Subject: Robot legs for our running lab

Our group studies how springy muscles and tendons help people hop and jog. We need a bipedal robot to try this on: two legs under a light trunk. Every joint must give elastically on landing, and we want to change stiffness and leverage between trials with hand tools. We need one robot this year.

It hops and jogs indoors on a clean, dry floor. Our guide frame rolls along with it and keeps the trunk upright. Its smooth upright walls stand 275 mm apart across and 325 mm apart along, and leave the legs free to swing below the trunk. Between trials the robot hangs on two 3.5 mm cords at opposite corners of the trunk.

With straight legs the hips should be at least 650 mm above the floor. The whole robot may weigh 14 kg. The thigh should swing 25° back and 50° forward, the knee bend 90°, and the foot tilt 25° up and 35° down. A leg should swing from full back to full forward in half a second.

A hop puts 400 N on the trunk, half on each leg, and the drives should hold that down to 40° of knee bend. Landing on one forefoot peaks at 500 N. We expect 20,000 hard landings a year.

The 24 V, 40 A supply and the EtherCAT computer stand beside the track. Rated motor power is 360 W in total. We must be able to read every joint's angle and the load on each foot.

Material and bought parts should stay below 12,000 euros. Our institute's machine shop will build the robot: two people, with no budget for moulds and no anodising line.

## Design

## What a landing asks of the leg

The guide frame takes roll and sideways fall, so all six joint axes can lie across the robot. Thigh and shank are 330 mm each and the ankle stands 67 mm high, which puts the hips at 727 mm.

Three cases size the drives:

- **Hop, 200 N a leg.** With the force on the line from hip to ankle, the knee's lever at 40° is 330 × sin 20° = 113 mm, so the knee needs 22.6 N m.
- **Forefoot landing, 500 N.** The toe pad's centre is 79 mm ahead of the ankle: 39.5 N m.
- **Swing, 75° in 0.5 s.** This needs 300°/s and 21 rad/s². With an estimated 0.45 kg m² for a bent leg, the hip needs 9.4 N m.

## Where the motors go

| Choice | Taken | Weighed against it | What settles it |
|---|---|---|---|
| Knee and ankle motors | Up the limb, with a rope to the joint | At the joint | Two 0.47 kg motors add 0.13 instead of 0.26 kg m² about the hip, leg straight |
| Hip motors | Across the pelvis, one ahead and one behind, with a belt | On the hip axis, outside the leg | 60 + 16 + 122 = 198 mm from the middle; the wall is at 137.5 mm |
| Knee and ankle springs | Extension springs in the rope | Torsion springs in the joint | A hooked spring changes without opening the joint |
| Motor type | Six equal brushed planetary gearmotors | Purpose-built brushless joints | The parts budget, and one spare fits all until ankles and knees get stronger gearheads |

## The pelvis and the frame

The cage is 236 × 286 mm. Sixteen ball rollers on its corner posts bring it to 273 × 323 mm, 1 mm clear of each wall. Their two rows are 128 mm apart in height, so they also hold the trunk against tilting.

The pelvis is the same when turned half round. Spine, hip and cross plates are therefore made as identical pairs. Each hip shaft runs in two bearings, with the leg between them; a 500 N landing puts about 200 N on the inner and 300 N on the outer one.

## Hip: belt and spring coupling

A 16-tooth pinion drives a 48-tooth wheel. The hip gets 8.5 N m lasting, 15 N m peak and 340°/s. The peak pulls 15 / 0.0382 = 393 N in the belt; the six teeth on the pinion bear 424 N, so a 20 mm belt is just enough for driving. The controller must hold the hip motor to 5 N m, because its full 5.8 N m would pull 456 N.

The hip must give both ways, so four compression springs couple wheel and shaft. At 54.5 N/mm and 20 mm radius they make 87 N m/rad. They are fitted 0.4 mm short of their free length, so peak torque twists them about 9°; at 10° pins meet their stops. By then the wheel carries 17 N m and the belt 444 N, over its 424 N. What a landing puts on the hip has to be worked out before release, and the belt widened to suit. Polyurethane buffers end the thigh's swing.

## Knee and ankle: rope, spring and lever

The gearmotor gives 2.9 N m lasting and 5.8 N m peak. On a 30 mm spindle, with the rope's centre at 16.05 mm, the peak is 361 N of rope.

| Joint | Lever hole | Peak at full arm | At the worst end of travel |
|---|---|---|---|
| Knee | 74.4 mm | 27 N m | 15 N m, at 100° |
| Ankle | 66.5 mm | 24 N m | 19 N m, toe up |

At 40° the knee has its full arm. The ankle holds 200 N on the toe (15.8 N m) throughout, but only at peak current: its lasting torque is 9.6 to 12 N m.

The springs have 14 N/mm. A slack cord inside each comes taut at 30 mm, or 420 N, so a hard landing cannot overstretch the coil. A rope only pulls, so a light flexor spring bends each joint back.

Leverage changes by moving a clipped pin along the lever's row of holes. Motor mount and spring collar clamp on the leg tube and are set by its scale.

A 500 N toe landing pulls 39.5 N m over an arm of 53 to 66 mm: 0.6 to 0.74 kN. The braided rope holds 4 kN.

## A foot that measures

Two thin upright leaves carry the sole and let it shift lengthwise; one flat leaf each carries toe and heel. Hall sensors read all three movements. With 500 N on the toe, the 28 × 3 mm flat leaf sees 500 × 43 / 42 mm³ = 510 MPa, hence hard spring steel.

## Materials for a shop without moulds

| Pieces | Material | Process | What it asks of the shape |
|---|---|---|---|
| Pelvis plates, bars | 6061-T6 | Laser; seats bored, small holes in jigs | Flat outlines, screws into edges |
| Posts, leg tubes | 6061-T6 | Sawn from angle and tube | Stock sections |
| Joint blocks, cheeks, mounts, foot blocks | 7075-T6 | Milled | Cutter radii, open slots |
| Levers, spring arms | 7075-T6 | Laser | Flat |
| Hip wheel, pinion, spindles | 7075-T6 | Turned; belt teeth hobbed | Separate pinion flanges |
| Hip shaft | Stainless 303 | Turned, hexagon milled | Stepped seats |
| Foot leaves | Spring steel | Laser from hard strip, blackened | No bends |
| Coil springs | Spring steel | Coiled, stress-relieved | Closed ends or hooks |
| Guards | Polycarbonate | Laser, bent hot | One channel |
| Pads | Polyurethane rubber | Cut from sheet | Flat |

The aluminium stays bare, since the shop cannot anodise and the lab is dry. Gearmotors, belts, bearings, rollers, dowels, load cells and the EtherCAT coupler are bought.

## Power and leads

Six motors draw 20.4 A lasting and 37.8 A at peak. Each has an equal drive board and its own fuse, and a resistor takes the energy of landings. The supply stays off the robot. Leads hang in a loose bow over each hip and pass the knee in a free loop. Plugs of different kinds keep supply, motor and bus apart.

## Building and servicing it

1. Press bearings into their housings, and steady bearings onto pinions and spindles, before these meet a gearhead.
2. Build the pelvis round the hip shafts; add motors and belts, then masts, bars, posts and rails.
3. Build thighs, shanks and feet on the bench, bond and pin the tubes, and close each joint with cheeks and hubs.
4. Hook on ropes and springs, wire up, zero the sensors, and fit the guards last.

A hip motor slides in open slots. A jack screw tightens its belt and four screws clamp its plate to the hip plate; with these and the pinion off, it lifts out of the slots and leaves sideways.

## Check against the brief

| Target | Verdict |
|---|---|
| Guide frame 275 × 325 mm | Met: 273 × 323 mm over the balls |
| 3.5 mm cords at opposite corners | Met: 5 mm holes in the two middle bars |
| Hips at 650 mm | Met: 727 mm |
| 14 kg | To be weighed: 11.5 kg design figure, 12.6 kg estimated with everything fitted, before the stronger gearheads |
| Joint ranges | Hip and foot met: 30° back and 60° forward, 30° up and 40° down. Knee met under load, 100°; missed when the leg hangs free, where its spring bends it only about 37° |
| Swing in 0.5 s | To be tested; the leg's inertia is an estimate |
| 200 N a leg to 40° | Not yet shown: at peak current 26.8 N m, less about 2.3 for the flexor spring, against 22.6 N m, is only 8% to spare; not a lasting load. The warm gearmotor's 5.8 N m must be measured; if it falls short, the lever's 82.3 mm hole raises the 26.8 to about 29.6 N m |
| 500 N on a forefoot | Missed, and still to be tested: 12 N m on an ankle's gearhead and 8.8 N m on a knee's, each with a 5.8 N m peak, see below |
| 20,000 hard landings | To be tested: spring hooks estimated at 30,000 where the cord takes over at 420 N; those of the stiffer springs carry 0.74 kN at the ankle and 0.55 kN at the knee, and need their own estimate |
| 24 V, 40 A; 360 W | Met: 6 × 60 W; 37.8 A peak, which the 30 A main fuse passes only for short push-offs, and at most 2 A for the logic make 39.8 A |
| EtherCAT | Met: coupler on the trunk |
| Joint angles, foot loads | Met: six joint sensors, three Hall channels a foot |
| Elastic joints | Met up to 420 N of rope and 10° of twist at the hip. Missed beyond: a 500 N forefoot landing draws the ankle's cord taut, and the joint turns stiff. The ankle's extensor springs must stay elastic to 0.74 kN, about 25 N/mm over the same 30 mm; wire, hooks and length have to be worked out, and light hops will feel stiffer. With the knee at 40°, a force from toe to hip passes 77 mm behind it and, with the flexor spring's 2.3 N m, pulls (500 × 77 + 2300) / 74.4 = 548 N in its rope. That draws the knee's cord taut too, so its springs need about 19 N/mm over the same 30 mm, and its gearhead sees 548 N × 16.05 mm = 8.8 N m |
| Changes with hand tools | Met at knee and ankle for clipped pins and hooked springs. The tube clamps open with hex keys too, but their screws are still drawn with liquid thread lock and must get nylon patches. Met for the hip's springs: hex keys open the wheel's cover between trials, since its bearing slides on the shaft, where a pressed one would need a puller, and its screws have nylon patches, where liquid thread lock would have to be renewed each time. Missed for the hip's leverage, which is fixed; can the lab accept that? |
| 12,000 euros | Not costed: prices for bought parts and material must be added up before the design is released; served by equal motors and drive boards, paired plates, stock sections and no moulds |

What stays open, and the limits of the design:

- The motors hold only about 300 N at the toe, and 240 N with the toe fully up. A harder landing drives them back, and the gearhead sees up to 12 N m for some milliseconds. The ankles need gearheads rated for that shock, and the knees for their 8.8 N m, at the cost of weight and a second spare. The model below has none of these changes yet, and the gearheads and springs of ankles and knees hold up its release, as do the hips' belts and the costing.
- The soft knee flexor bends a hanging knee only about 37°, so the swing leg sags. A stronger spring would eat into the 1.9 N m that the hop leaves (26.8 − 2.3 − 22.6): does the lab need 90° in the swing too, at the cost of a second rope?
- Toe-down travel has no hard stop at 40°; the controller ends it. If that fails, the motor pulls the foot on to about 46°, where the ankle lever strikes the ankle block's edge, so the lever needs a second hump, behind the axis, which isn't in the model yet.
- Only the left leg has load cells in its ropes.
- The robot cannot balance without the frame or the cords.

design.py (build123d, millimetres) builds the pieces and their assembly, and ends with product, the parts list, where each made piece names the folder of its shop programs. Its other words: bodies: what moves as one, the first standing still; joins: how the copies of a body hold; joints: a tree, each at 0 in the pose drawn; stops: copies that meet at the end of a range; couples: gears, screws, belts and cables; springs: their two ends; cables: drawn only; order: each copy with the way it comes from, and how far; show: about six seconds of the product at work; carries: the load of its use; yearly: how many are made in a year; spec: the ratings, loads, sizes and flows of such a product; drives: what moves each axis; balances: it walks, flies, swims or balances. Part 1 of 4:

FILE: design.py
"""A hopping biped with two three-segment legs, driven through ropes and springs."""
import math
from contextlib import contextmanager

from build123d import *


# The robot faces -y and its left is +x. A link's sizes count from the joint above it, with -z down the limb.
THIGH = SHANK = 330
ANKLE_HEIGHT = 67
HIP_X = 60
POSE = {"left": (10.5, 35.8), "right": (27, 32)}
HIP_RANGE, KNEE_RANGE, ANKLE_RANGE = (-30, 60), (0, 100), (-40, 30)  # from the straight leg
HIP_HEIGHT = ANKLE_HEIGHT + THIGH * math.cos(math.radians(POSE["right"][0])) + SHANK * math.cos(math.radians(POSE["right"][1] - POSE["right"][0]))

# Standard parts
PITCH = {2: 0.4, 3: 0.5, 4: 0.7, 5: 0.8, 6: 1.0}
CLEAR = {2: 2.4, 3: 3.4, 4: 4.5, 6: 6.6}
HEAD = {2: (3.8, 1.5), 3: (5.5, 2.5), 4: (7, 3)}  # ISO 4762: head, key
LEAD_IN = 0.4
DOWEL, M6_OVER, PRESS, RING_PRESS = 4, 0.01, 0.02, 0.01  # a hole that grips a pin is PRESS under, a bearing's seat RING_PRESS
DOWEL_HOLE = DOWEL - PRESS
PEG, PEG_L = 3, 10  # the small dowel that locates one piece on another
PEG_GRIP, PEG_SLIP = PEG - PRESS, PEG + PRESS
GLUE_GAP = 0.15  # takes the scatter of drawn tube and of magnets
JOINT_BEARING, HIP_BEARING, SMALL_BEARING, PULLEY_BUSH = (35, 47, 7), (17, 26, 5), (8, 16, 5), (6, 8, 6)  # 6807, 6803, 688, wrapped bush
JOINT_SEAT, HIP_SEAT, SMALL_SEAT, PULLEY_SEAT = (round(size[1] - RING_PRESS, 2) for size in (JOINT_BEARING, HIP_BEARING, SMALL_BEARING, PULLEY_BUSH))
MAGNET_D, MAGNET_H = 6, 2.5
PCB = 1.6

# Gearmotor: 60 W brushed motor, 51:1 planetary gearhead, encoder
GEAR_D, GEAR_L, CAN_D, CAN_L, ENCODER_D, ENCODER_L = 32, 43, 30, 68, 26, 11
BOSS_D, BOSS_H, MOTOR_PCD, MOTOR_SHAFT, MOTOR_SHAFT_L, MOTOR_FLAT = 20, 1.5, 26, 6, 21, 2.5
MOTOR_L, PLUG_H = GEAR_L + CAN_L + ENCODER_L, 4
CAP_T, CAP_GAP, CAP_SCREW_X = 6, 0.5, 5.5  # two M3 draw a cap onto the shaft's flat: a pinion's are tightened to 1.1 N m, a spindle's, of class 12.9, to 2.1 N m

# Cage, from the middle of the hip axis
CAGE_X, CAGE_Y, CAGE_BOTTOM, CAGE_TOP = 118, 143, -24, 192
POST_LEG, POST_T = 40, 4
IN_X, IN_Y = CAGE_X - POST_T, CAGE_Y - POST_T
ROLLER_U, ROLLER_Z, ROLLER_D, ROLLER_BALL, ROLLER_BALL_Z = 18, (46, 174), 33, 15, 11  # u: from a post's corner
POST_SLOTS = ((20.5, 20, 80, 141), (16, 15, -8, 24))  # u, width, from, to
RAIL_U, RAIL_ROWS, BAR_U, TRUSS_U, TRUSS_ROWS = (10, 18, 26, 34), (147, 157), (17, 25, 33), 30, (-10, 0, 10)
BAR_T, LOW_BAR_Z, MID_BAR_Z, BAR_SCREW_Y, CORD_AT = 5, -19, 69, (-132, -120), (74, -125)
RAIL_T, RAIL_Z, RAIL_H, RAIL_MODULE_Y = 3, 148, 32, -38
TRUSS_T, TRUSS_SCREW_Z = 5, 10
TRUSS_IN = CAGE_Y - TRUSS_U - TRUSS_T / 2  # the inner face of a cross plate
SPINE_X, HIP_PLATE_X, PELVIS_T, ARM_UNDER, ARM_OVER = 22, 80, 6, 10, 12.5
SADDLE_X, SADDLE_Z, GUIDE_X, SMALL_T = 34.5, (5, 21), -58, 5
MAST_T, MAST_Y, MAST_Z, MAST_SCREWS = 4, 52, (34, 222), [(y, z) for y in (-40, 40) for z in (42, 58)]
BRIDGE_Z, BRIDGE_T, BRIDGE_Y, IMU, IMU_HOLES = 75, 6, 18, 23, [(0, -15), (0, 15)]
POWER_BOARD, POWER_HOLES, POWER_Z = (90, 84), [(u, v) for u in (-41, 41) for v in (-32, 32)], 156
STACK, STACK_HOLES, STACK_Z = (94, 38, 42), [(u, v) for u in (-43, 43) for v in (-15, 15)], 167
RESISTOR, RESISTOR_FOOT, RESISTOR_HOLES, RESISTOR_Y = (49, 29, 15), 2, [(-19.85, -10.7), (19.85, 10.7)], 60  # the 50 W case; it is cooled by a side rail
LEAD_HOLE, LEAD_T = 17, 6
LOW_LEAD, TOP_LEAD = (-135, 14, 26, 46, 9), (-115, 17.5, 105, 92, 12)  # y, half width, free end, hole, screws
TRAY_T, TRAY_X, TRAY_Z, TRAY_Y, TRAY_BEND = 2, (-17, 38), (36, 48), (-139, -119), 3

# Hip drive; lengths along the hip axis count from the robot's middle
BELT_PITCH, BELT_TEETH, BELT_W = 5, 68, 20  # AT5, 340 long; the six teeth on the pinion bear 424 N, and the hip's 15 N m pull 393 N
BELT_LAND, BELT_BACK, BELT_TOOTH, TOOTH_GAP, FLANK = 0.6, 0.9, (2.5, 1.2), (2.7, 1.25), 25  # AT5: a tooth's tip and height, a gap's root and depth
WHEEL_TEETH, PINION_TEETH, PINION_FLANK = 48, 16, 30
WHEEL_R, PINION_R = (n * BELT_PITCH / (2 * math.pi) for n in (WHEEL_TEETH, PINION_TEETH))
CENTRES, MOTOR_RISE = 86.2, 3  # the centres that this belt spans, and their slope
MOTOR_Y, MOTOR_Z = -CENTRES * math.cos(math.radians(MOTOR_RISE)), CENTRES * math.sin(math.radians(MOTOR_RISE))
BELT_SET = (-1, 3)  # a jack screw slides motor and pinion plate: tight, and slack to take the belt off
MOTOR_PLATE_T, MOTOR_PLATE_END, BOSS_POCKET, MOTOR_SCREW_SEAT = 6, -20, 1.7, 2.7
MOTOR_X = HIP_PLATE_X - MOTOR_PLATE_T
PINION_POSTS = [(MOTOR_Y + u, MOTOR_Z + v) for u in (-8, 7) for v in (-22.5, 22.5)]
MOTOR_CLAMPS = [(MOTOR_Y + 24.5, MOTOR_Z + v) for v in (-10.5, -0.5)]
TEETH_X = (88.5, 109)
BELT_X = sum(TEETH_X) / 2
PINION_X, PINION_HUB, PINION_PLATE_X, PINION_FLANGE = 80.8, 19.5, 111, (30, 20, 1.5)  # outside, bore, thickness
WHEEL_X, DISC_X, DISC_T, DISC_R, DISC_GAP, COVER_X = 87, 101.5, 4, 29.5, 0.5, 112  # inside of the wheel
HEXAGON, WHEEL_SCREW_R, STOP_R, TWIST, COVER_D = 12, 33, 24, 10, 72.5  # the belt slides off over the cover
COIL_R, COIL_D, COIL_WIRE, COIL_TURNS, COIL_FREE, COIL_L = 20, 11, 2, 4.1, 19.4, 19  # four springs give 87 N m/rad
POCKET_W, POCKET_DEPTH, SPACER_L = 13.5, 5.8, WHEEL_X - HIP_PLATE_X - HIP_BEARING[2]
YOKE_HALF, YOKE_END, YOKE_FLOOR, YOKE_PIN_Z, HIP_PIN = 16, -47, -22, -36, 5
BUFFER, BUFFER_Z, STOP_BAR_D, STOP_HOLE, STOP_END = (20, 8.5, 25), (-36, -42), 9, 6, 5.5  # outside, bore, length; where the yoke meets the rear and the front one
SPARE_D, SPARE_DEPTH = 2.5, 5  # holes for the fittings of an experiment

# Knee and ankle, from their axis
TUBE_D, TUBE_WALL, TICK_PITCH = 22, 2, 5
RING_R, CHEEK_X, JOINT_X, BLOCK_Y, TAB_END = 30, 15, 23, 16, 35
CHEEK_SCREWS, CHEEK_DOWELS = [(-12, 31), (12, 31)], [(-5, 29), (5, 29)]
CHEEK_BORE_X = JOINT_X - 3.2
BLOCK_START, KNEE_BLOCK_END, KNEE_PIN_Z, SPIGOT_L, SLOT_BEVEL = 23, 50, 60, 35, 0.5
FLANGE_TOP, HEAD_END, SOCKET_FLOOR, TUBE_PIN_Z = 41.5, 61, 36, 50
TONGUE_X, TONGUE_R, TONGUE_SLOT, NECK_Z, ANKLE_SLOT_Z = 14, 18, 6, 31, -27
SHOULDER_RISE, SHOULDER_R = 2.5, 3
HUB_PILOT, HUB_PCD, HUB_FLOOR = 14, 22, 18
LEVER_T, LEVER_SLOT, LEVER_HOLE, AXLE_D = 5, 5.3, 3.1, 6
LEVER_RADII, KNEE_LEVER_ANGLE = (36.4, 43, 50.8, 58.7, 66.5, 74.4, 82.3), 47
KNEE_FLEXOR_HOLE, FRONT_HOLES = (25.5, -29.5), [(-33 - 5 * k, -6) for k in range(7)]
FOOT_DOWELS = [(-5, -22), (5, -22)]
BRACKET_W, BRACKET_GAP, BRACKET_T, BRACKET_SCREWS, BRACKET_PEGS = 16, 2, 5, [(-5, 38), (5, 38)], [(-10.5, 38), (10.5, 38)]
ANGLE_BOARD, ANGLE_HOLES = (16, 28), [(0, -11), (0, 11)]

# Rope drive, as it sits on the shank; on the thigh it is turned half round
DRIVE_Y, GEAR_Z, MOUNT_T, MOUNT_X, CLAMP_Z, CLAMP_H = -33, -102, 6, 21, -100, 16
EAR_X, EAR_Y, CLAMP_SCREW_Y, SHOULDER_Y, SLIT = 13, 22, 16.5, 7.5, 1.5
SIDE_T, TOP_Z, TOP_T, TOP_BOSS = 4, -70, 6, 3
SIDE_SCREWS = [(-22, GEAR_Z + MOUNT_T / 2), (-4, GEAR_Z + MOUNT_T / 2), (-40, TOP_Z + TOP_T / 2), (-20, TOP_Z + TOP_T / 2)]
SPINDLE_D, SPINDLE_FLANGE, DRUM_Z, SPINDLE_CAP_Z, KNOT_Z, KNOT_D, ROPE_SINK = 30, 34, (-85, -74), -92.5, -82, 3.2, 0.55
KNOT_Y, KNOT_POCKET_D, KNOT_POCKET_TOP, KNOT_POCKET_POINT = -9, 6, -78, 1.8  # the knot lies inside the drum, and the rope winds up from it toward the pulley's level
ROPE_D, ROPE_LEAD, ROPE_TURNS = 2, 2.1, 2.25  # braided UHMWPE of 4 kN with spliced eyes; a toe landing pulls 0.7 kN
PULLEY_AT, PULLEY_D, PULLEY_W, PULLEY_ROPE_R, PULLEY_GROOVE, SHIM_T = (16.5, 17, -85), 20, 6, 8.5, 2.5, 0.5
AXLE_SHOULDER, AXLE_PILOT, AXLE_WASHER, LUG_TOP, KEEPER_L = 12, 3.7, 1.6, -70, 16
KEEPER_Z = PULLEY_AT[2] + (PULLEY_D + PEG) / 2 + 0.3
COLLAR_X, COLLAR_EAR_Y, COLLAR_SCREW_Y, ARM_T, ARM_SCREWS = 20, 17.5, 13.8, 3, [(-10, 0), (4, 0)]
COLLAR_Z, ANCHOR = {"thigh": -236, "shank": -212}, {"thigh": (-51, 5), "shank": (-62, 2)}
ANCHOR_D, ANCHOR_NECK, ANCHOR_PITCH, TIE_Z = 7, 5, 6, -140
CARRIER, CARRIER_T, CARRIER_SCREWS, MODULE_AT = (116, 52), 4, [(52, -11), (52, 11), (38, 0)], (-24, -128)
DRIVE_BOARD, DRIVE_HOLES = (104, 44), [(u, v) for u in (-48, 48) for v in (-18, 18)]
SPACERS, LOW_STANDOFF, HIGH_STANDOFF = {"hip": 4, "thigh": 4, "shank": 8}, 8, 18
GUARD_T, GUARD_W, GUARD_DEPTH, GUARD_BEND, GUARD_HOLE = 1.5, 54, 22, 3, 4
CHOKE_AT, CHOKE_D, CHOKE_H = (21, 0, -257), 20, 12
BUNDLE_AT, BUNDLE_D = (32, -10), 9  # where the choke's tie holds the shank's cables

# Sockets on the boards
DRIVE_SOCKETS = {"power": (46, 7), "bus": (47, -7), "motor": (18, -11.5), "spindle": (34, 17.5), "encoder": (-47, 7), "joint": (-47, -6), "tension": (-36, -17.5),
                 "toe": (-37, 17.5), "sole": (-27, 17.5), "heel": (-17, 17.5)}
SIDE_PLUG, SIDE_PLUG_Z = 8, 6  # the plugs for supply and motor lie flat, 15 and 10.5 high under the guard's 18; their leads leave so far from the socket's middle
POWER_SOCKETS = {"inlet": (-38, 10), "stop": (-39, -12), "logic": (-29, 31), "brake": (30, 24),
                 **{axis: (12 * k - 30, -36.5) for k, axis in enumerate(("right hip", "right shank", "left shank", "left hip", "left thigh", "right thigh"))}}
HALL_SOCKET, INLET_H, INLET_PINS = (4.5, 3.5), 20, (3.6, -3.6)

# Extension springs: wire, outside, coils, and free length between the hooks. The extensors give 14 N/mm; the motor's 361 N stretch them 26 mm,
# and at STRETCH (420 N) a slack cord inside them comes taut and takes the rest of a landing
SPRINGS = {"Short extensor spring": (3.4, 22, 15, 81), "Long extensor spring": (3.2, 18, 24, 102),
           "Knee flexor spring": (2, 20, 25, 77), "Ankle flexor spring": (1.4, 12, 31, 60)}
PRELOAD, STRETCH, FLEXOR_LOOP = 2, 30, 47
KNEE_FLEXOR_TENSION = 18  # N, wound in; with 1.1 N/mm it pulls 29 to 73 N through a stride, which its hooks bear for millions of strokes
EYE_D, EYE_PITCH, EYE_T, EYE_HOOK_HOLE, EYE_ROPE_HOLE = 9, 7, 3, 4.2, 4
CELL_PITCH, CELL_LINK, ROPE_PIN_X, ROPE_BUSH, BUSH_FLANGE = 26, 9.5, 6, (3.1, 5, 2.6), (10, 0.8)

# Foot, from the ankle
BODY_BOTTOM, CORE_Z, CORE_SCREWS, CORE_DOWELS = -34, (-61, -47), [(-11, -57), (11, -57)], [(-5, -57), (5, -57)]
UPRIGHT_T, UPRIGHT_Z, UPRIGHT_X, UPRIGHT_ROWS, UPRIGHT_PEGS, PEG_PROUD = 0.8, (-56, -23), 8.5, (-28, -51), (-30.5, -51), 0.7
FRAME_X, FRAME_WINDOW, FRAME_Y, FRAME_Z, LEAF_Z = 20, 23, 36, (-62, -50), -46
LEAF_T, LEAF_END, LEAF_ROWS, LEAF_X = 3, 57, (30, 52), (-9, 0, 9)
FINGER_END, FINGER_H, FINGER_GAP = 41, 6.5, 1.5
HALL_BOARD, HALL_HOLES = (18, 17), [(-5, -5.5), (5, -5.5)]
FOOT_MAGNET, POST_H = (3, 2), 3
MAGNET_OFF = PCB + 1.5 + FOOT_MAGNET[0] / 2  # a magnet passes its chip side-on, 0.4 clear, where the field changes by 95 mT a mm
SOLE_T, SOLE_BEVEL, FRAME_BEVEL, PAD_PLATE_T, PAD_T = 5, 3.5, 3, 3, 4
TOE, HEEL = (27, 92, 26), (20, 76, 20)  # half width, end, length of the pad
TOE_SCREWS, HEEL_SCREWS = [(x, y) for x in (-17, 17) for y in (70, 79)], [(-13, 63), (13, 63)]

X, Y, Z = Vector(1, 0, 0), Vector(0, 1, 0), Vector(0, 0, 1)
UP = (Align.CENTER, Align.CENTER, Align.MIN)
CUT = Mode.SUBTRACT


# ---------------------------------------------------------------- features

def side_view(x):
    """A sketch plane at x with the coordinates (y, z); it extrudes toward +x."""
    return Plane.YZ.offset(x)


def front_view(y):
    """A sketch plane at y with the coordinates (x, z); it extrudes toward -y."""
    return Plane.XZ.offset(-y)


def polar(r, degrees):
    return r * math.cos(math.radians(degrees)), r * math.sin(math.radians(degrees))


def ring_of(r, count, start=0):
    return [polar(r, start + 360 * k / count) for k in range(count)]


def swung(point, degrees):
    """A point (y, z) turned about the x axis."""
    return tuple(Vector(point).rotate(Axis.Z, degrees))[:2]


def rounded(corners):
    """The face within corners (u, v) or (u, v, radius)."""
    points, edges, ends = [Vector(*c[:2]) for c in corners], [], []
    for k, (corner, p) in enumerate(zip(corners, points)):
        a, b = (points[k - 1] - p).normalized(), (points[(k + 1) % len(points)] - p).normalized()
        r, half = corner[2] if len(corner) > 2 else 0, math.acos(a.dot(b)) / 2
        ends.append((p + a * r / math.tan(half), p + b * r / math.tan(half)))
        if r:
            edges.append(Edge.make_three_point_arc(ends[-1][0], p + (a + b).normalized() * (r / math.sin(half) - r), ends[-1][1]))
    edges += [Edge.make_line(ends[k - 1][1], ends[k][0]) for k in range(len(ends)) if (ends[k - 1][1] - ends[k][0]).length > 1e-6]
    face = Face(Wire(edges))
    return face if face.normal_at().Z > 0 else -face


def outline(corners, mode=Mode.ADD):
    add(rounded(corners), mode=mode)


def span(u0, u1, v0, v1, r=0, mode=Mode.ADD):
    outline([(u0, v0, r), (u1, v0, r), (u1, v1, r), (u0, v1, r)], mode)


def discs(centres, d, mode=Mode.ADD):
    with Locations(*centres):
        Circle(d / 2, mode=mode)


def mirrored(half):
    """A whole outline from its half at u > 0."""
    return half + [(-c[0], *c[1:]) for c in reversed(half)]


def corners_at(sketch, *points):
    return [min(sketch.vertices(), key=lambda v: math.hypot(v.X - p[0], v.Y - p[1])) for p in points]


def block(x0, x1, y0, y1, z0, z1, mode=Mode.ADD):
    with Locations(((x0 + x1) / 2, (y0 + y1) / 2, (z0 + z1) / 2)):
        Box(abs(x1 - x0), abs(y1 - y0), abs(z1 - z0), mode=mode)


def rods(points, way, d, length, mode=Mode.ADD):
    with Locations(*[Plane(origin=p, z_dir=way) for p in points]):
        Cylinder(d / 2, length, align=UP, mode=mode)


def holes(points, way, d, depth):
    rods(points, way, d, depth, CUT)


def tapped(points, way, m, depth):
    """Blind threads, with the tap drill three pitches deeper."""
    holes(points, way, m, depth)
    holes(points, way, m - PITCH[m], depth + 3 * PITCH[m])


def countersink(points, way, d, size=LEAD_IN):
    with Locations(*[Plane(origin=p, z_dir=way) for p in points]):
        Cone(d / 2 + size, d / 2, size, align=UP, mode=CUT)


def seats(points, way, d, depth):
    """Bores that fit, with their lead-ins."""
    holes(points, way, d, depth)
    countersink(points, way, d)


def seat(point, way, d, depth):
    seats([point], way, d, depth)


def half_section(profile):
    """The corners (radius, z) of a profile of (diameter, z) or (diameter, z, chamfer)."""
    points, corners = [Vector(c[0] / 2, c[1]) for c in profile], []
    for k, (corner, p) in enumerate(zip(profile, points)):
        near = (points[k - 1], points[(k + 1) % len(points)])
        corners += [p + (q - p).normalized() * corner[2] for q in near] if len(corner) > 2 else [p]
    return [(p.X, p.Y) for p in corners]


def turned(profile):
    revolve(Face(Wire.make_polygon([(r, 0, z) for r, z in half_section(profile)])), Axis.Z)


def sleeve(bore, outside, length):
    with BuildPart() as ring:
        Cylinder(outside / 2, length, align=UP)
        Cylinder(bore / 2, length, align=UP, mode=CUT)
    return ring.part


MOTOR_HOLES = ring_of(MOTOR_PCD / 2, 4, 45)
HUB_HOLES = ring_of(HUB_PCD / 2, 6, 30)
WHEEL_SCREWS, WHEEL_STOPS = ring_of(WHEEL_SCREW_R, 4), ring_of(STOP_R, 2, 45)
HIP_STOPS = [swung((s * (BLOCK_Y + BUFFER[0] / 2), z), -angle) for s, z, angle in zip((1, -1), BUFFER_Z, HIP_RANGE)]
STOP_HOLES = [(s * y, z) for y, z in HIP_STOPS for s in (-1, 1)]  # each plate serves either leg


# ---------------------------------------------------------------- cage and pelvis

def make_corner_post():
    """Angle 40 x 40 x 4 with its corner on the z axis; both legs have the same pattern."""
    small = [(u, z) for u in RAIL_U for z in RAIL_ROWS] + [(u, z) for u in BAR_U for z in (LOW_BAR_Z, MID_BAR_Z)] + [(TRUSS_U, z) for z in TRUSS_ROWS]
    with BuildPart() as post:
        with BuildSketch(Plane.XY.offset(CAGE_BOTTOM)):
            span(0, POST_LEG, 0, POST_LEG)
            span(POST_T, POST_LEG, POST_T, POST_LEG, mode=CUT)
        extrude(amount=CAGE_TOP - CAGE_BOTTOM)
        with BuildSketch(side_view(0), front_view(POST_T)):
            for u, width, z0, z1 in POST_SLOTS:
                span(u - width / 2, u + width / 2, z0, z1, width / 2)
            discs(small, CLEAR[3])
            discs([(ROLLER_U, z) for z in ROLLER_Z], CLEAR[6])
        extrude(amount=POST_T, mode=CUT)
    return post.part


def cross_bar(spine_holes, more_holes):
    """A bar between two posts, drawn at the front, with its middle at z = 0."""
    with BuildPart() as bar:
        with BuildSketch():
            outline(mirrored([(IN_X, -IN_Y), (IN_X, -106), (92, -106, 2), (87, -TRUSS_IN, 2)]))
            for s in (-1, 1):
                span(s * 34, s * 66, -132, -118, 7, CUT)
                discs([(s * (SPINE_X + PELVIS_T / 2), y) for y in BAR_SCREW_Y], spine_holes, CUT)
            for centres, d in more_holes:
                discs(centres, d, CUT)
        extrude(amount=BAR_T / 2, both=True)
        for s in (-1, 1):
            tapped([(s * (CAGE_X - u), -IN_Y, 0) for u in BAR_U], Y, 3, 7)
            tapped([(s * IN_X, u - CAGE_Y, 0) for u in BAR_U], X * -s, 3, 7)
    return bar.part


def make_lower_bar():
    return cross_bar(3, [])


def make_middle_bar():
    leads = [(s * plate[4], plate[0]) for plate in (LOW_LEAD, TOP_LEAD) for s in (-1, 1)]
    return cross_bar(CLEAR[3], [(leads, CLEAR[3]), ([(s * CORD_AT[0], CORD_AT[1]) for s in (-1, 1)], 5)])


TRUSS_SCREWS = [(s * (x + PELVIS_T / 2), z) for x in (SPINE_X, HIP_PLATE_X) for s in (-1, 1) for z in (-TRUSS_SCREW_Z, TRUSS_SCREW_Z)]
TRUSS_PEGS, JACK_SCREW = [(s * (x + PELVIS_T / 2), 0) for x in (SPINE_X, HIP_PLATE_X) for s in (-1, 1)], (MOTOR_X + MOTOR_PLATE_T / 2, MOTOR_Z)
SADDLE_SCREWS, GUIDE_SCREWS = [(SADDLE_X, z) for z in SADDLE_Z], [(GUIDE_X, z) for z in (-TRUSS_SCREW_Z, TRUSS_SCREW_Z)]
MOTOR_SLOT_R = CAN_D / 2 + 0.5


def make_cross_plate():
    """The windowed plate across the pelvis, deep at the end that carries the hip drive."""
    with BuildPart() as plate:
        with BuildSketch(front_view(-TRUSS_IN)):
            outline([(-IN_X, -15), (IN_X, -15), (IN_X, 32), (27, 32, 1.5), (27, 27, 1.5), (-28, 26, 20), (-56, 17, 20), (-IN_X, 15)])
            span(-102, -89, -8, 8, 6, CUT)
            outline([(-77, -3, 2), (-56, -4, 10), (-32, -11, 3), (-32, 18, 3), (-56, 5, 10), (-77, 3, 2)], CUT)
            span(-18, 18, -10, 20, 3, CUT)
            span(42, 72, -10, 26, 3, CUT)
            span(90, 102, -9, 25, 5, CUT)
            discs(TRUSS_SCREWS + SADDLE_SCREWS + GUIDE_SCREWS + [JACK_SCREW], CLEAR[3], CUT)
        extrude(amount=TRUSS_T)
        seats([(x, -TRUSS_IN, z) for x, z in TRUSS_PEGS], -Y, PEG_SLIP, TRUSS_T)
        for s in (-1, 1):
            tapped([(s * IN_X, TRUSS_U - CAGE_Y, z) for z in TRUSS_ROWS], X * -s, 3, 7)
    return plate.part


def motor_slot(r, top, side=1):
    """The slot, open at the top, in which a hip's gearmotor slides and out of which it lifts."""
    front, back = (side * (MOTOR_Y + slide + s * r) for slide, s in zip(BELT_SET, (-1, 1)))
    outline([(front, MOTOR_Z - r, r), (back, MOTOR_Z - r, r), (back, top), (front, top)], CUT)


def plate_end(x, side, slotted):
    """Two threads and a dowel's hole for a cross plate; beside a motor's slot the upper thread runs through."""
    low, middle, high = [(x + PELVIS_T / 2, -side * TRUSS_IN, z) for z in (-TRUSS_SCREW_Z, 0, TRUSS_SCREW_Z)]
    tapped([low] if slotted else [low, high], Y * side, 3, 6)
    if slotted:
        holes([high], Y * side, 3, TRUSS_IN + MOTOR_Y)
    seat(middle, Y * side, PEG_GRIP, PEG_L - TRUSS_T)


def make_spine_plate():
    """Runs from front to back: its arms carry the bars, its middle the inner hip bearing and a mast."""
    low, top, shelf = LOW_BAR_Z - BAR_T / 2, MID_BAR_Z - BAR_T / 2, 22
    with BuildPart() as plate:
        with BuildSketch(side_view(SPINE_X)):
            outline(mirrored([(IN_Y, low - ARM_UNDER), (IN_Y, low), (TRUSS_IN, low), (TRUSS_IN, shelf), (54, shelf, 12), (54, top - ARM_OVER, 15), (IN_Y, top - ARM_OVER), (IN_Y, top)]))
            span(-30, 30, 26, 56, 8, CUT)
            for s in (-1, 1):
                motor_slot(MOTOR_SLOT_R, shelf, s)
                span(s * 50, s * 64, -25, -9, 5, CUT)
            discs(MAST_SCREWS, CLEAR[3], CUT)
            discs([(-v, u) for u, v in BRACKET_SCREWS], 3, CUT)
            Circle(HIP_BEARING[1] / 2 - 1, mode=CUT)
        extrude(amount=PELVIS_T)
        seat((SPINE_X + PELVIS_T, 0, 0), -X, HIP_SEAT, HIP_BEARING[2])  # bearing 6803
        seats([(SPINE_X + PELVIS_T, y, z) for y, z in STOP_HOLES], -X, STOP_HOLE, PELVIS_T)
        seats([(SPINE_X, -v, u) for u, v in BRACKET_PEGS], X, PEG_GRIP, PELVIS_T)
        x = SPINE_X + PELVIS_T / 2
        for s in (-1, 1):
            plate_end(SPINE_X, s, True)
            tapped([(x, s * y, top) for y in BAR_SCREW_Y], -Z, 3, 6)
            holes([(x, s * y, low) for y in BAR_SCREW_Y], -Z, CLEAR[3], ARM_UNDER)
    return plate.part


BELT_SLOTS = [(y + sum(BELT_SET) / 2, z) for y, z in PINION_POSTS + MOTOR_CLAMPS if z < MOTOR_Z]
BELT_TRAVEL = BELT_SET[1] - BELT_SET[0]


def make_hip_plate():
    """Carries the outer hip bearing and the buffers' bars, and in slots the motor plate"""
    with BuildPart() as plate:
        with BuildSketch(side_view(HIP_PLATE_X)):
            outline([(-TRUSS_IN, 15), (MOTOR_Y, 15), (MOTOR_Y, 9), (-54, 9, 6), (-44, 15, 6), (-24, 15, 10), (0, 21, 20), (24, 15, 10), (TRUSS_IN, 15),
                     (TRUSS_IN, -15), (58, -15, 6), (47, -24, 6), (-102, -24, 4), (-TRUSS_IN, -15)])
            motor_slot(MOTOR_SLOT_R, 15)
            for y0, y1 in ((-42, -20), (20, 42), (58, 98)):
                span(y0, y1, -8, 8, 8, CUT)
            with Locations(*BELT_SLOTS):
                SlotCenterToCenter(BELT_TRAVEL, CLEAR[3], mode=CUT)
            Circle(HIP_BEARING[1] / 2 - 1, mode=CUT)
        extrude(amount=PELVIS_T)
        seat((HIP_PLATE_X, 0, 0), X, HIP_SEAT, HIP_BEARING[2])  # bearing 6803
        seats([(HIP_PLATE_X, y, z) for y, z in STOP_HOLES], X, STOP_HOLE, PELVIS_T)
        for s in (-1, 1):
            plate_end(HIP_PLATE_X, s, s > 0)
    return plate.part


def make_hip_motor_plate():
    """Carries a hip's gearmotor and pinion plate. It slides on the hip plate, where a jack screw draws the belt tight and four screws clamp it"""
    motor_screws = [(MOTOR_Y + u, MOTOR_Z + v) for u, v in MOTOR_HOLES]
    with BuildPart() as plate:
        with BuildSketch(side_view(MOTOR_X)):
            corners = [(MOTOR_PLATE_END, 6, 2), (MOTOR_PLATE_END, -6, 2), (-12, -27, 3), (28.5, -27, 3), (28.5, 3, 3), (11, 27, 3), (-12, 27, 3)]
            outline([(MOTOR_Y + u, MOTOR_Z + v, r) for u, v, r in corners])
            discs([(MOTOR_Y, MOTOR_Z)], 14, CUT)
            discs(motor_screws, CLEAR[3], CUT)
            discs(PINION_POSTS + MOTOR_CLAMPS, 3, CUT)
        extrude(amount=MOTOR_PLATE_T)
        seat((MOTOR_X, MOTOR_Y, MOTOR_Z), X, BOSS_D, BOSS_POCKET)  # the gearhead's centring boss
        holes([(HIP_PLATE_X, y, z) for y, z in motor_screws], -X, 6, MOTOR_PLATE_T - MOTOR_SCREW_SEAT)
        tapped([(JACK_SCREW[0], MOTOR_Y + MOTOR_PLATE_END, MOTOR_Z)], Y, 3, 8.4)
    return plate.part


def make_pinion_plate():
    with BuildPart() as plate:
        with BuildSketch(side_view(PINION_PLATE_X)):
            span(MOTOR_Y - 15, MOTOR_Y + 14, MOTOR_Z - 28, MOTOR_Z + 28, 4)
            discs(PINION_POSTS, CLEAR[3], CUT)
        extrude(amount=SMALL_BEARING[2])
        seat((PINION_PLATE_X + SMALL_BEARING[2], MOTOR_Y, MOTOR_Z), -X, SMALL_SEAT, SMALL_BEARING[2])  # bearing 688
    return plate.part


def make_motor_saddle():
    """Stands just clear of the hip motor's gearhead, and catches it in a fall."""
    with BuildPart() as saddle:
        with BuildSketch(side_view(SADDLE_X - SMALL_T / 2)):
            outline([(-TRUSS_IN, -14), (-96, -14, 1), (-96, 27), (-TRUSS_IN, 27)])
            motor_slot(GEAR_D / 2 + 0.2, 27)
        extrude(amount=SMALL_T)
        holes([(x, -TRUSS_IN, z) for x, z in SADDLE_SCREWS], Y, 3, TRUSS_IN + MOTOR_Y)
    return saddle.part


STOP_BAR_X = (SPINE_X + PELVIS_T, HIP_PLATE_X)
STOP_BAR_PROFILE = [(0, STOP_BAR_X[0] - STOP_END), (STOP_HOLE - 0.03, STOP_BAR_X[0] - STOP_END, LEAD_IN), (STOP_HOLE - 0.03, STOP_BAR_X[0]), (STOP_BAR_D, STOP_BAR_X[0], LEAD_IN),
                    (STOP_BAR_D, STOP_BAR_X[1], LEAD_IN), (STOP_HOLE - 0.03, STOP_BAR_X[1]), (STOP_HOLE - 0.03, STOP_BAR_X[1] + STOP_END, LEAD_IN), (0, STOP_BAR_X[1] + STOP_END)]


def make_stop_bar():
    """Lies between spine and hip plate, along z, and carries a buffer that ends the hip's swing"""
    with BuildPart() as bar:
        turned(STOP_BAR_PROFILE)
    return bar.part


def make_lead_guide():
    """An eye for the leads of an experiment; none is fitted."""
    with BuildPart() as guide:
        with BuildSketch(side_view(GUIDE_X - SMALL_T / 2)):
            outline([(-TRUSS_IN, -14), (-94, -14, 4), (-94, 14, 4), (-TRUSS_IN, 14)])
            discs([(-102, 0)], 9, CUT)
        extrude(amount=SMALL_T)
        tapped([(x, -TRUSS_IN, z) for x, z in GUIDE_SCREWS], Y, 3, 6)
    return guide.part


def make_side_rail():
    with BuildPart() as rail:
        with BuildSketch(side_view(0)):
            span(-IN_Y, IN_Y, RAIL_Z - RAIL_H / 2, RAIL_Z + RAIL_H / 2)
            discs([(s * (CAGE_Y - u), RAIL_ROWS[0]) for u in RAIL_U for s in (-1, 1)], 3, CUT)
            discs([(RAIL_MODULE_Y + u, RAIL_Z + v) for u, v in CARRIER_SCREWS], 3, CUT)
            discs([(RESISTOR_Y + u, RAIL_Z - v) for u, v in RESISTOR_HOLES], 3, CUT)
        extrude(amount=RAIL_T / 2, both=True)
    return rail.part


def make_mast():
    with BuildPart() as mast:
        with BuildSketch(side_view(0)):
            span(-MAST_Y, MAST_Y, *MAST_Z, 2)
            for y, z0, z1 in ((42, 194, 213), (32, 158, 176), (32, 130, 146), (42, 86, 114), (30, 42, 64)):
                span(-y, y, z0, z1, 4, CUT)
            discs(MAST_SCREWS + [(u, POWER_Z + v) for u, v in POWER_HOLES], 3, CUT)
            discs([(u, STACK_Z + v) for u, v in STACK_HOLES] + [(s * BRIDGE_Y, BRIDGE_Z) for s in (-1, 1)], CLEAR[3], CUT)
            discs([(5 - MAST_Y, MAST_Z[1] - 5)], 4, CUT)  # for the tether's tie
        extrude(amount=MAST_T / 2, both=True)
    return mast.part


def make_mast_bridge():
    """Joins the masts and carries the inertial unit"""
    half = SPINE_X - MAST_T
    with BuildPart() as bridge:
        with BuildSketch():
            span(-half, half, -BRIDGE_Y - 6, BRIDGE_Y + 6)
            discs(IMU_HOLES, 3, CUT)
        extrude(amount=BRIDGE_T / 2, both=True)
        for s in (-1, 1):
            tapped([(s * half, y, 0) for y in (-BRIDGE_Y, BRIDGE_Y)], X * -s, 3, 7)
    return bridge.part


def lead_plate(plate, root, slit):
    """A plate on the middle bar with an eye for the leads of an experiment; none is fitted."""
    y, half, end, hole, screw = plate
    way = 1 if end > root else -1
    with BuildPart() as part:
        with BuildSketch(front_view(y + LEAD_T / 2)):
            span(-half, half, root, end)
            discs([(0, hole)], LEAD_HOLE, CUT)
            if slit:
                span(-slit / 2, slit / 2, hole, end, mode=CUT)
        extrude(amount=LEAD_T)
        tapped([(s * screw, y, root) for s in (-1, 1)], Z * way, 3, 6)
        if slit:
            tapped([(s * screw, y, end) for s in (-1, 1)], Z * -way, 3, 7)
    return part.part


def make_lower_lead_plate():
    return lead_plate(LOW_LEAD, MID_BAR_Z - BAR_T / 2, 4)


def make_upper_lead_plate():
    return lead_plate(TOP_LEAD, MID_BAR_Z + BAR_T / 2, 0)


def make_cable_tray():
    (x0, x1), (z0, z1), floor, t, r = TRAY_X, TRAY_Z, LOW_LEAD[2], TRAY_T, TRAY_BEND
    with BuildPart() as tray:
        with BuildSketch(front_view(TRAY_Y[1])):
            outline([(x0, z0), (x0 - t, z0), (x0 - t, floor - t, r + t), (x1 + t, floor - t, r + t), (x1 + t, z1), (x1, z1), (x1, floor, r), (x0, floor, r)])
        extrude(amount=TRAY_Y[1] - TRAY_Y[0])
        holes([(s * LOW_LEAD[4], LOW_LEAD[0], floor) for s in (-1, 1)], -Z, CLEAR[3], t)
    return tray.part


# ---------------------------------------------------------------- hip; the round pieces lie along z

COVER_SEAT = SMALL_BEARING[0] - 0.01  # g6: the cover's bearing slides on it, and the M4 screw clamps its inner ring
SHAFT_PROFILE = [(0, SPINE_X - BRACKET_GAP + MAGNET_H), (MAGNET_D + GLUE_GAP, SPINE_X - BRACKET_GAP + MAGNET_H), (MAGNET_D + GLUE_GAP, SPINE_X - BRACKET_GAP),
                 (12, SPINE_X - BRACKET_GAP), (12, SPINE_X + 0.5), (HIP_BEARING[0], SPINE_X + 0.5, LEAD_IN), (HIP_BEARING[0], SPINE_X + PELVIS_T), (19.5, SPINE_X + PELVIS_T),
                 (19.5, HIP_X - YOKE_HALF), (HIP_BEARING[0], HIP_X - YOKE_HALF), (HIP_BEARING[0], DISC_X, LEAD_IN), (14, DISC_X), (14, DISC_X + DISC_T),
                 (10, DISC_X + DISC_T), (10, COVER_X - SMALL_BEARING[2]), (COVER_SEAT, COVER_X - SMALL_BEARING[2]), (COVER_SEAT, COVER_X - 0.3, LEAD_IN), (0, COVER_X - 0.3)]


def make_hip_shaft():
    """Carries yoke, wheel and coupling disc, and the sensor's magnet in its inner end"""
    with BuildPart() as shaft:
        turned(SHAFT_PROFILE)
        with BuildSketch(Plane.XY.offset(DISC_X)):
            Circle(HIP_BEARING[0] / 2)
            RegularPolygon((HEXAGON - 0.04) / 2, 6, major_radius=False, mode=CUT)
        extrude(amount=DISC_T, mode=CUT)
        holes([(-HIP_BEARING[0], 0, HIP_X)], X, HIP_PIN - PRESS, 2 * HIP_BEARING[0])
        tapped([(0, 0, COVER_X - 0.3)], -Z, 4, 8)
    return shaft.part


SPACER_PROFILE = [(HIP_BEARING[0] + 0.05, 0), (19.5, 0), (19.5, SPACER_L), (HIP_BEARING[0] + 0.05, SPACER_L)]


def make_hip_spacer():
    """Lies between the inner rings of two 6803 bearings"""
    with BuildPart() as spacer:
        turned(SPACER_PROFILE)
    return spacer.part


def make_hip_yoke():
    with BuildPart() as yoke:
        with BuildSketch(side_view(0)):
            outline([(-BLOCK_Y, YOKE_END), (BLOCK_Y, YOKE_END), (BLOCK_Y, BLOCK_Y, 12), (-BLOCK_Y, BLOCK_Y, 12)])
        extrude(amount=YOKE_HALF, both=True)
        rods([(0, 0, 0)], X, 19.5, HIP_PLATE_X - HIP_X)  # bears on the inner ring
        seat((-YOKE_HALF, 0, 0), X, HIP_BEARING[0], YOKE_HALF + HIP_PLATE_X - HIP_X)
        seat((0, 0, YOKE_END), Z, TUBE_D + GLUE_GAP, YOKE_FLOOR - YOKE_END)
        for z, d in ((0, HIP_PIN - PRESS), (YOKE_PIN_Z, DOWEL_HOLE)):
            seat((0, -BLOCK_Y, z), Y, d, 2 * BLOCK_Y)
            countersink([(0, BLOCK_Y, z)], -Y, d)
        for s in (-1, 1):
            holes([(x, s * BLOCK_Y, -41) for x in (-12, 12)], Y * -s, SPARE_D, SPARE_DEPTH)
    return yoke.part


def tooth_gaps(pitch_r, count, flank):
    """The gaps of an AT5 pulley, as its hob leaves them."""
    (root, depth), outside = TOOTH_GAP, pitch_r - BELT_LAND
    with BuildSketch(Plane.XY.offset(TEETH_X[0])) as gaps:
        with PolarLocations(0, count):
            mouth = root / 2 + depth * math.tan(math.radians(flank))
            outline([(outside - depth, -root / 2), (outside, -mouth), (outside, mouth), (outside - depth, root / 2)])
    return gaps.sketch


def cap_seat(z0, z1):
    """The notch in a hub in which its cap is drawn onto the flat of the gearhead's shaft; gives the mouths of the two threads."""
    floor = CAP_GAP - MOTOR_FLAT
    block(-SPINDLE_FLANGE, SPINDLE_FLANGE, floor, -SPINDLE_FLANGE, z0, z1 + CAP_T + 0.2, CUT)
    return [(s * CAP_SCREW_X, floor, z1 + CAP_T / 2) for s in (-1, 1)]


def shaft_cap(shape):
    with BuildPart() as cap:
        extrude(shape, amount=CAP_T)
        holes([(s * CAP_SCREW_X, -MOTOR_FLAT, CAP_T / 2) for s in (-1, 1)], -Y, CLEAR[3], CAP_T)
    return cap.part


def coil_pockets(z):
    with BuildSketch(Plane.XY.offset(z)) as pockets:
        with PolarLocations(COIL_R, 4):
            RectangleRounded(POCKET_W, COIL_L, 1.6)
    return pockets.sketch


COIL_X, WHEEL_D, CAVITY_D = DISC_X + DISC_T / 2, 2 * (WHEEL_R - BELT_LAND), 2 * (DISC_R + DISC_GAP)
WHEEL_PROFILE = [(HIP_SEAT, WHEEL_X, LEAD_IN), (34, WHEEL_X, LEAD_IN), (34, TEETH_X[0]), (WHEEL_D, TEETH_X[0], LEAD_IN), (WHEEL_D, TEETH_X[1]),
                 (CAVITY_D, TEETH_X[1], LEAD_IN), (CAVITY_D, DISC_X - DISC_GAP), (HIP_BEARING[1] - 2, DISC_X - DISC_GAP), (HIP_BEARING[1] - 2, WHEEL_X + HIP_BEARING[2]),
                 (HIP_SEAT, WHEEL_X + HIP_BEARING[2])]


def make_hip_wheel():
    """The toothed wheel is the driving disc of the spring coupling; it runs on a 6803 bearing."""
    with BuildPart() as wheel:
        turned(WHEEL_PROFILE)
        extrude(tooth_gaps(WHEEL_R, WHEEL_TEETH, FLANK), amount=TEETH_X[1] - TEETH_X[0], mode=CUT)
        extrude(coil_pockets(COIL_X), amount=-POCKET_DEPTH, mode=CUT)  # spring pockets
        tapped([(*p, TEETH_X[1]) for p in WHEEL_SCREWS], -Z, 3, 6)
        seats([(*p, DISC_X - DISC_GAP) for p in WHEEL_STOPS], -Z, DOWEL_HOLE, 10 - DISC_T - DISC_GAP)  # stop pins, pressed to the floor
    return wheel.part


COVER_PROFILE = [(SMALL_BEARING[1] - 1.5, DISC_X + DISC_T + DISC_GAP), (CAVITY_D - 0.08, DISC_X + DISC_T + DISC_GAP, LEAD_IN), (CAVITY_D - 0.08, TEETH_X[1]), (COVER_D, TEETH_X[1]),
                 (COVER_D, COVER_X, LEAD_IN), (SMALL_SEAT, COVER_X, LEAD_IN), (SMALL_SEAT, COVER_X - SMALL_BEARING[2]), (SMALL_BEARING[1] - 1.5, COVER_X - SMALL_BEARING[2])]


def make_wheel_cover():
    """Closes the coupling and holds the wheel's second bearing, a 688."""
    with BuildPart() as cover:
        turned(COVER_PROFILE)
        extrude(coil_pockets(COIL_X), amount=POCKET_DEPTH, mode=CUT)  # spring pockets
        with BuildSketch(Plane.XY.offset(COVER_X)):
            with PolarLocations(0, 4, 45):
                outline([(14.5, 0, 2), (26.5, -8.5, 2), (26.5, 8.5, 2)])
            discs(WHEEL_SCREWS, CLEAR[3])
        extrude(amount=DISC_X - COVER_X, mode=CUT)
    return cover.part


def make_coupling_disc():
    """The driven disc: four spring windows, and two slots that end the twist"""
    with BuildPart() as disc:
        with BuildSketch(Plane.XY.offset(DISC_X)):
            Circle(DISC_R)
            RegularPolygon(HEXAGON / 2, 6, major_radius=False, mode=CUT)
            with PolarLocations(COIL_R, 4):
                RectangleRounded(COIL_D + 0.8, COIL_L, 0.5, mode=CUT)
            for middle in (45, 225):
                SlotArc(Edge.make_three_point_arc(*[polar(STOP_R, middle + a) for a in (0.5 - TWIST, 0, TWIST - 0.5)]), DOWEL + 0.4, mode=CUT)
        extrude(amount=DISC_T)
    return disc.part


PINION_D, PINION_END = 2 * (PINION_R - BELT_LAND), PINION_PLATE_X + SMALL_BEARING[2]
FLANGE_SEAT, FLANGE_X = PINION_FLANGE[1] + 0.06, (TEETH_X[0] - PINION_FLANGE[2], TEETH_X[1] + PINION_FLANGE[2])
PINION_PROFILE = [(MOTOR_SHAFT, PINION_X, LEAD_IN), (PINION_HUB, PINION_X, LEAD_IN), (PINION_HUB, FLANGE_X[0]), (FLANGE_SEAT, FLANGE_X[0] + LEAD_IN), (FLANGE_SEAT, TEETH_X[0]),
                  (PINION_D, TEETH_X[0]), (PINION_D, TEETH_X[1]), (FLANGE_SEAT, TEETH_X[1]), (FLANGE_SEAT, FLANGE_X[1], LEAD_IN), (10, FLANGE_X[1]), (10, PINION_PLATE_X), (SMALL_BEARING[0], PINION_PLATE_X),
                  (SMALL_BEARING[0], PINION_END, LEAD_IN), (0, PINION_END), (0, MOTOR_X + MOTOR_SHAFT_L), (MOTOR_SHAFT, MOTOR_X + MOTOR_SHAFT_L)]


def make_hip_pinion():
    """The floor of its bore stops on the end of the gearhead's shaft."""
    with BuildPart() as pinion:
        turned(PINION_PROFILE)
        extrude(tooth_gaps(PINION_R, PINION_TEETH, PINION_FLANK), amount=TEETH_X[1] - TEETH_X[0], mode=CUT)
        holes(cap_seat(PINION_X, PINION_X), Y, 3, PINION_HUB)
    return pinion.part


def make_pinion_cap():
    with BuildSketch() as shape:
        span(-CAP_SCREW_X - 3, CAP_SCREW_X + 3, -MOTOR_FLAT - CAP_T, -MOTOR_FLAT)
    return shaft_cap(shape.sketch)


FLANGE_PROFILE = [(PINION_FLANGE[1], 0), (PINION_FLANGE[0], 0), (PINION_FLANGE[0], PINION_FLANGE[2], LEAD_IN), (PINION_FLANGE[1], PINION_FLANGE[2], 0.3)]


def make_pinion_flange():
    """A ring on each side of the pinion's teeth; its chamfered face looks toward the belt."""
    with BuildPart() as flange:
        turned(FLANGE_PROFILE)
    return flange.part


BELT_LEAN = math.degrees(math.asin((WHEEL_R - PINION_R) / CENTRES))


def belt_point(s):
    """The point s along the belt's pitch line from the back of the wheel, and the angle at which the belt's back faces; the pinion lies on +x."""
    wrap, run, length = WHEEL_R * math.radians(90 + BELT_LEAN), CENTRES * math.cos(math.radians(BELT_LEAN)), BELT_PITCH * BELT_TEETH
    s = (s + length / 2) % length - length / 2
    side, s = math.copysign(1, s), abs(s)
    if s < wrap + run:
        angle = math.degrees(min(s, wrap) / WHEEL_R) - 180
        point = Vector(polar(WHEEL_R, angle)) + Vector(polar(max(s - wrap, 0), BELT_LEAN))
    else:
        angle = -math.degrees((length / 2 - s) / PINION_R)
        point = Vector(polar(PINION_R, angle)) + X * CENTRES
    return Vector(point.X, side * point.Y), side * angle


def make_hip_belt():
    tip, height = BELT_TOOTH
    base = tip + 2 * height * math.tan(math.radians(FLANK))
    tooth = [(-BELT_LAND, -base / 2), (-BELT_LAND - height, -tip / 2), (-BELT_LAND - height, tip / 2), (-BELT_LAND, base / 2)]
    big, small = Vector(polar(WHEEL_R + BELT_BACK, 90 - BELT_LEAN)), Vector(polar(PINION_R + BELT_BACK, 90 - BELT_LEAN)) + X * CENTRES
    with BuildPart() as belt:
        with BuildSketch():
            with BuildLine():
                Line(big, small)
                ThreePointArc(small, (CENTRES + PINION_R + BELT_BACK, 0), (small.X, -small.Y))
                Line((small.X, -small.Y), (big.X, -big.Y))
                ThreePointArc((big.X, -big.Y), (-WHEEL_R - BELT_BACK, 0), big)
            make_face()
            teeth = [belt_point(k * BELT_PITCH) for k in range(BELT_TEETH)]
            outline([tuple(point + Vector(swung(corner, angle)))[:2] for point, angle in teeth for corner in tooth], CUT)
        extrude(amount=BELT_W / 2, both=True)
    return belt.part


# ---------------------------------------------------------------- leg tubes, knee and ankle

THIGH_TUBE, SHANK_TUBE = (SOCKET_FLOOR - THIGH, YOKE_FLOOR), (SOCKET_FLOOR - SHANK, -KNEE_BLOCK_END)
TICKS, TICK_W, TICK_DEPTH = range(-260, -84, TICK_PITCH), 1, 0.2


def leg_tube(ends, pins):
    """A tube with cross holes for its pins, and a scale by which mount and collar are set."""
    with BuildPart() as tube:
        with BuildSketch(Plane.XY.offset(ends[0])):
            Circle(TUBE_D / 2)
            Circle(TUBE_D / 2 - TUBE_WALL, mode=CUT)
        extrude(amount=ends[1] - ends[0])
        for z, way in pins:
            holes([Z * z - way * TUBE_D], way, DOWEL, 2 * TUBE_D)
        with Locations(*[(0, -TUBE_D / 2, z) for z in TICKS]):
            Box(TUBE_D, 2 * TICK_DEPTH, TICK_W, mode=CUT)
    return tube.part


def make_thigh_tube():
    return leg_tube(THIGH_TUBE, [(YOKE_PIN_Z, Y), (TUBE_PIN_Z - THIGH, X)])


def make_shank_tube():
    return leg_tube(SHANK_TUBE, [(-KNEE_PIN_Z, X), (TUBE_PIN_Z - SHANK, X)])


def shoulders(under):
    """The front outline of a flanged tube socket, from the flange's underside upward."""
    return [(JOINT_X, under), (JOINT_X, FLANGE_TOP), (CHEEK_X, FLANGE_TOP + SHOULDER_RISE, SHOULDER_R), (CHEEK_X, HEAD_END)]


def socket_features():
    seat((0, 0, HEAD_END), -Z, TUBE_D + GLUE_GAP, HEAD_END - SOCKET_FLOOR)
    seat((CHEEK_X, 0, TUBE_PIN_Z), -X, DOWEL_HOLE, 2 * CHEEK_X)
    for s in (-1, 1):
        tapped([(s * JOINT_X, y, z) for y, z in BRACKET_SCREWS], X * -s, 3, 6)
        seats([(s * JOINT_X, y, z) for y, z in BRACKET_PEGS], X * -s, PEG_GRIP, PEG_L - BRACKET_T)

def cheek_features(way):
    seats([(CHEEK_X, y, way * z) for y, z in CHEEK_DOWELS], -X, DOWEL_HOLE, 2 * CHEEK_X)
    for s in (-1, 1):
        tapped([(s * CHEEK_X, y, way * z) for y, z in CHEEK_SCREWS], X * -s, 3, 6)


def tongue(end):
    """The side view of a joint's inner body: a disc on a neck that runs to z = end."""
    with BuildSketch() as shape:
        Circle(TONGUE_R)
        span(-BLOCK_Y, BLOCK_Y, 0, end)
        meet = math.copysign(math.sqrt(TONGUE_R ** 2 - BLOCK_Y ** 2), end)
        fillet(corners_at(shape, (-BLOCK_Y, meet), (BLOCK_Y, meet)), 8)
    return shape.sketch


def tongue_features(slot, slot_end):
    block(-slot / 2, slot / 2, -TONGUE_R - 1, TONGUE_R + 1, -slot_end, slot_end, CUT)
    for s in (-1, 1):
        tapped([(s * TONGUE_X, y, z) for y, z in HUB_HOLES], X * -s, 3, 7)
        seat((s * TONGUE_X, 0, 0), X * -s, HUB_PILOT, TONGUE_X)


def make_knee_head():
    """The thigh's lower end: a tube socket on two tongues, between which the lever swings."""
    with BuildPart() as head:
        with BuildSketch(front_view(0)):
            outline(mirrored(shoulders(NECK_Z)))
        extrude(amount=BLOCK_Y, both=True)
        with BuildSketch(side_view(0)):
            add(tongue(NECK_Z))
        extrude(amount=TONGUE_X, both=True)
        tongue_features(TONGUE_SLOT, NECK_Z)
        socket_features()
    return head.part


SPIGOT_D = TUBE_D - 2 * (TUBE_WALL + GLUE_GAP)


def make_knee_block():
    """The shank's upper end: it carries the cheeks, and the lever in its slot; its spigot is bonded two diameters deep in the tube"""
    with BuildPart() as part:
        block(-CHEEK_X, CHEEK_X, -BLOCK_Y, BLOCK_Y, -KNEE_BLOCK_END, -BLOCK_START)
        block(-LEVER_SLOT / 2, LEVER_SLOT / 2, -BLOCK_Y, BLOCK_Y, 1 - TAB_END, 0, CUT)
        chamfer(part.edges().filter_by(Axis.Y).group_by(Axis.Z)[-1].sort_by(Axis.X)[1:3], SLOT_BEVEL)
        rods([(0, 0, -KNEE_BLOCK_END)], -Z, SPIGOT_D, SPIGOT_L)
        chamfer(part.edges().sort_by(Axis.Z)[0], LEAD_IN)
        holes([(-CHEEK_X, 0, -KNEE_PIN_Z)], X, DOWEL_HOLE, 2 * CHEEK_X)
        cheek_features(-1)
        holes([(x, -BLOCK_Y, z) for x in (-10.5, 10.5) for z in (-26, -46)], Y, SPARE_D, SPARE_DEPTH)
    return part.part


def make_ankle_block():
    with BuildPart() as part:
        with BuildSketch(front_view(0)):
            outline(mirrored([(CHEEK_X, BLOCK_START), (CHEEK_X, TAB_END + 0.3)] + shoulders(TAB_END + 0.3)))
        extrude(amount=BLOCK_Y, both=True)
        socket_features()
        cheek_features(1)
    return part.part


def make_joint_cheek():
    """A ring with a 6807 bearing's seat; its tab points to +z."""
    with BuildPart() as cheek:
        with BuildSketch(side_view(CHEEK_X)) as shape:
            Circle(RING_R)
            span(-BLOCK_Y, BLOCK_Y, 0, TAB_END)
            meet = math.sqrt(RING_R ** 2 - BLOCK_Y ** 2)
            fillet(corners_at(shape, (-BLOCK_Y, meet), (BLOCK_Y, meet)), 6)
            Circle(JOINT_BEARING[1] / 2 - 1, mode=CUT)
            discs(CHEEK_SCREWS, CLEAR[3], CUT)
            discs(CHEEK_DOWELS, DOWEL, CUT)
        extrude(amount=JOINT_X - CHEEK_X)
        seat((JOINT_X, 0, 0), -X, JOINT_SEAT, JOINT_BEARING[2])
        holes([(JOINT_X, y, z) for y, z in CHEEK_SCREWS], -X, 6, JOINT_X - CHEEK_BORE_X)
    return cheek.part
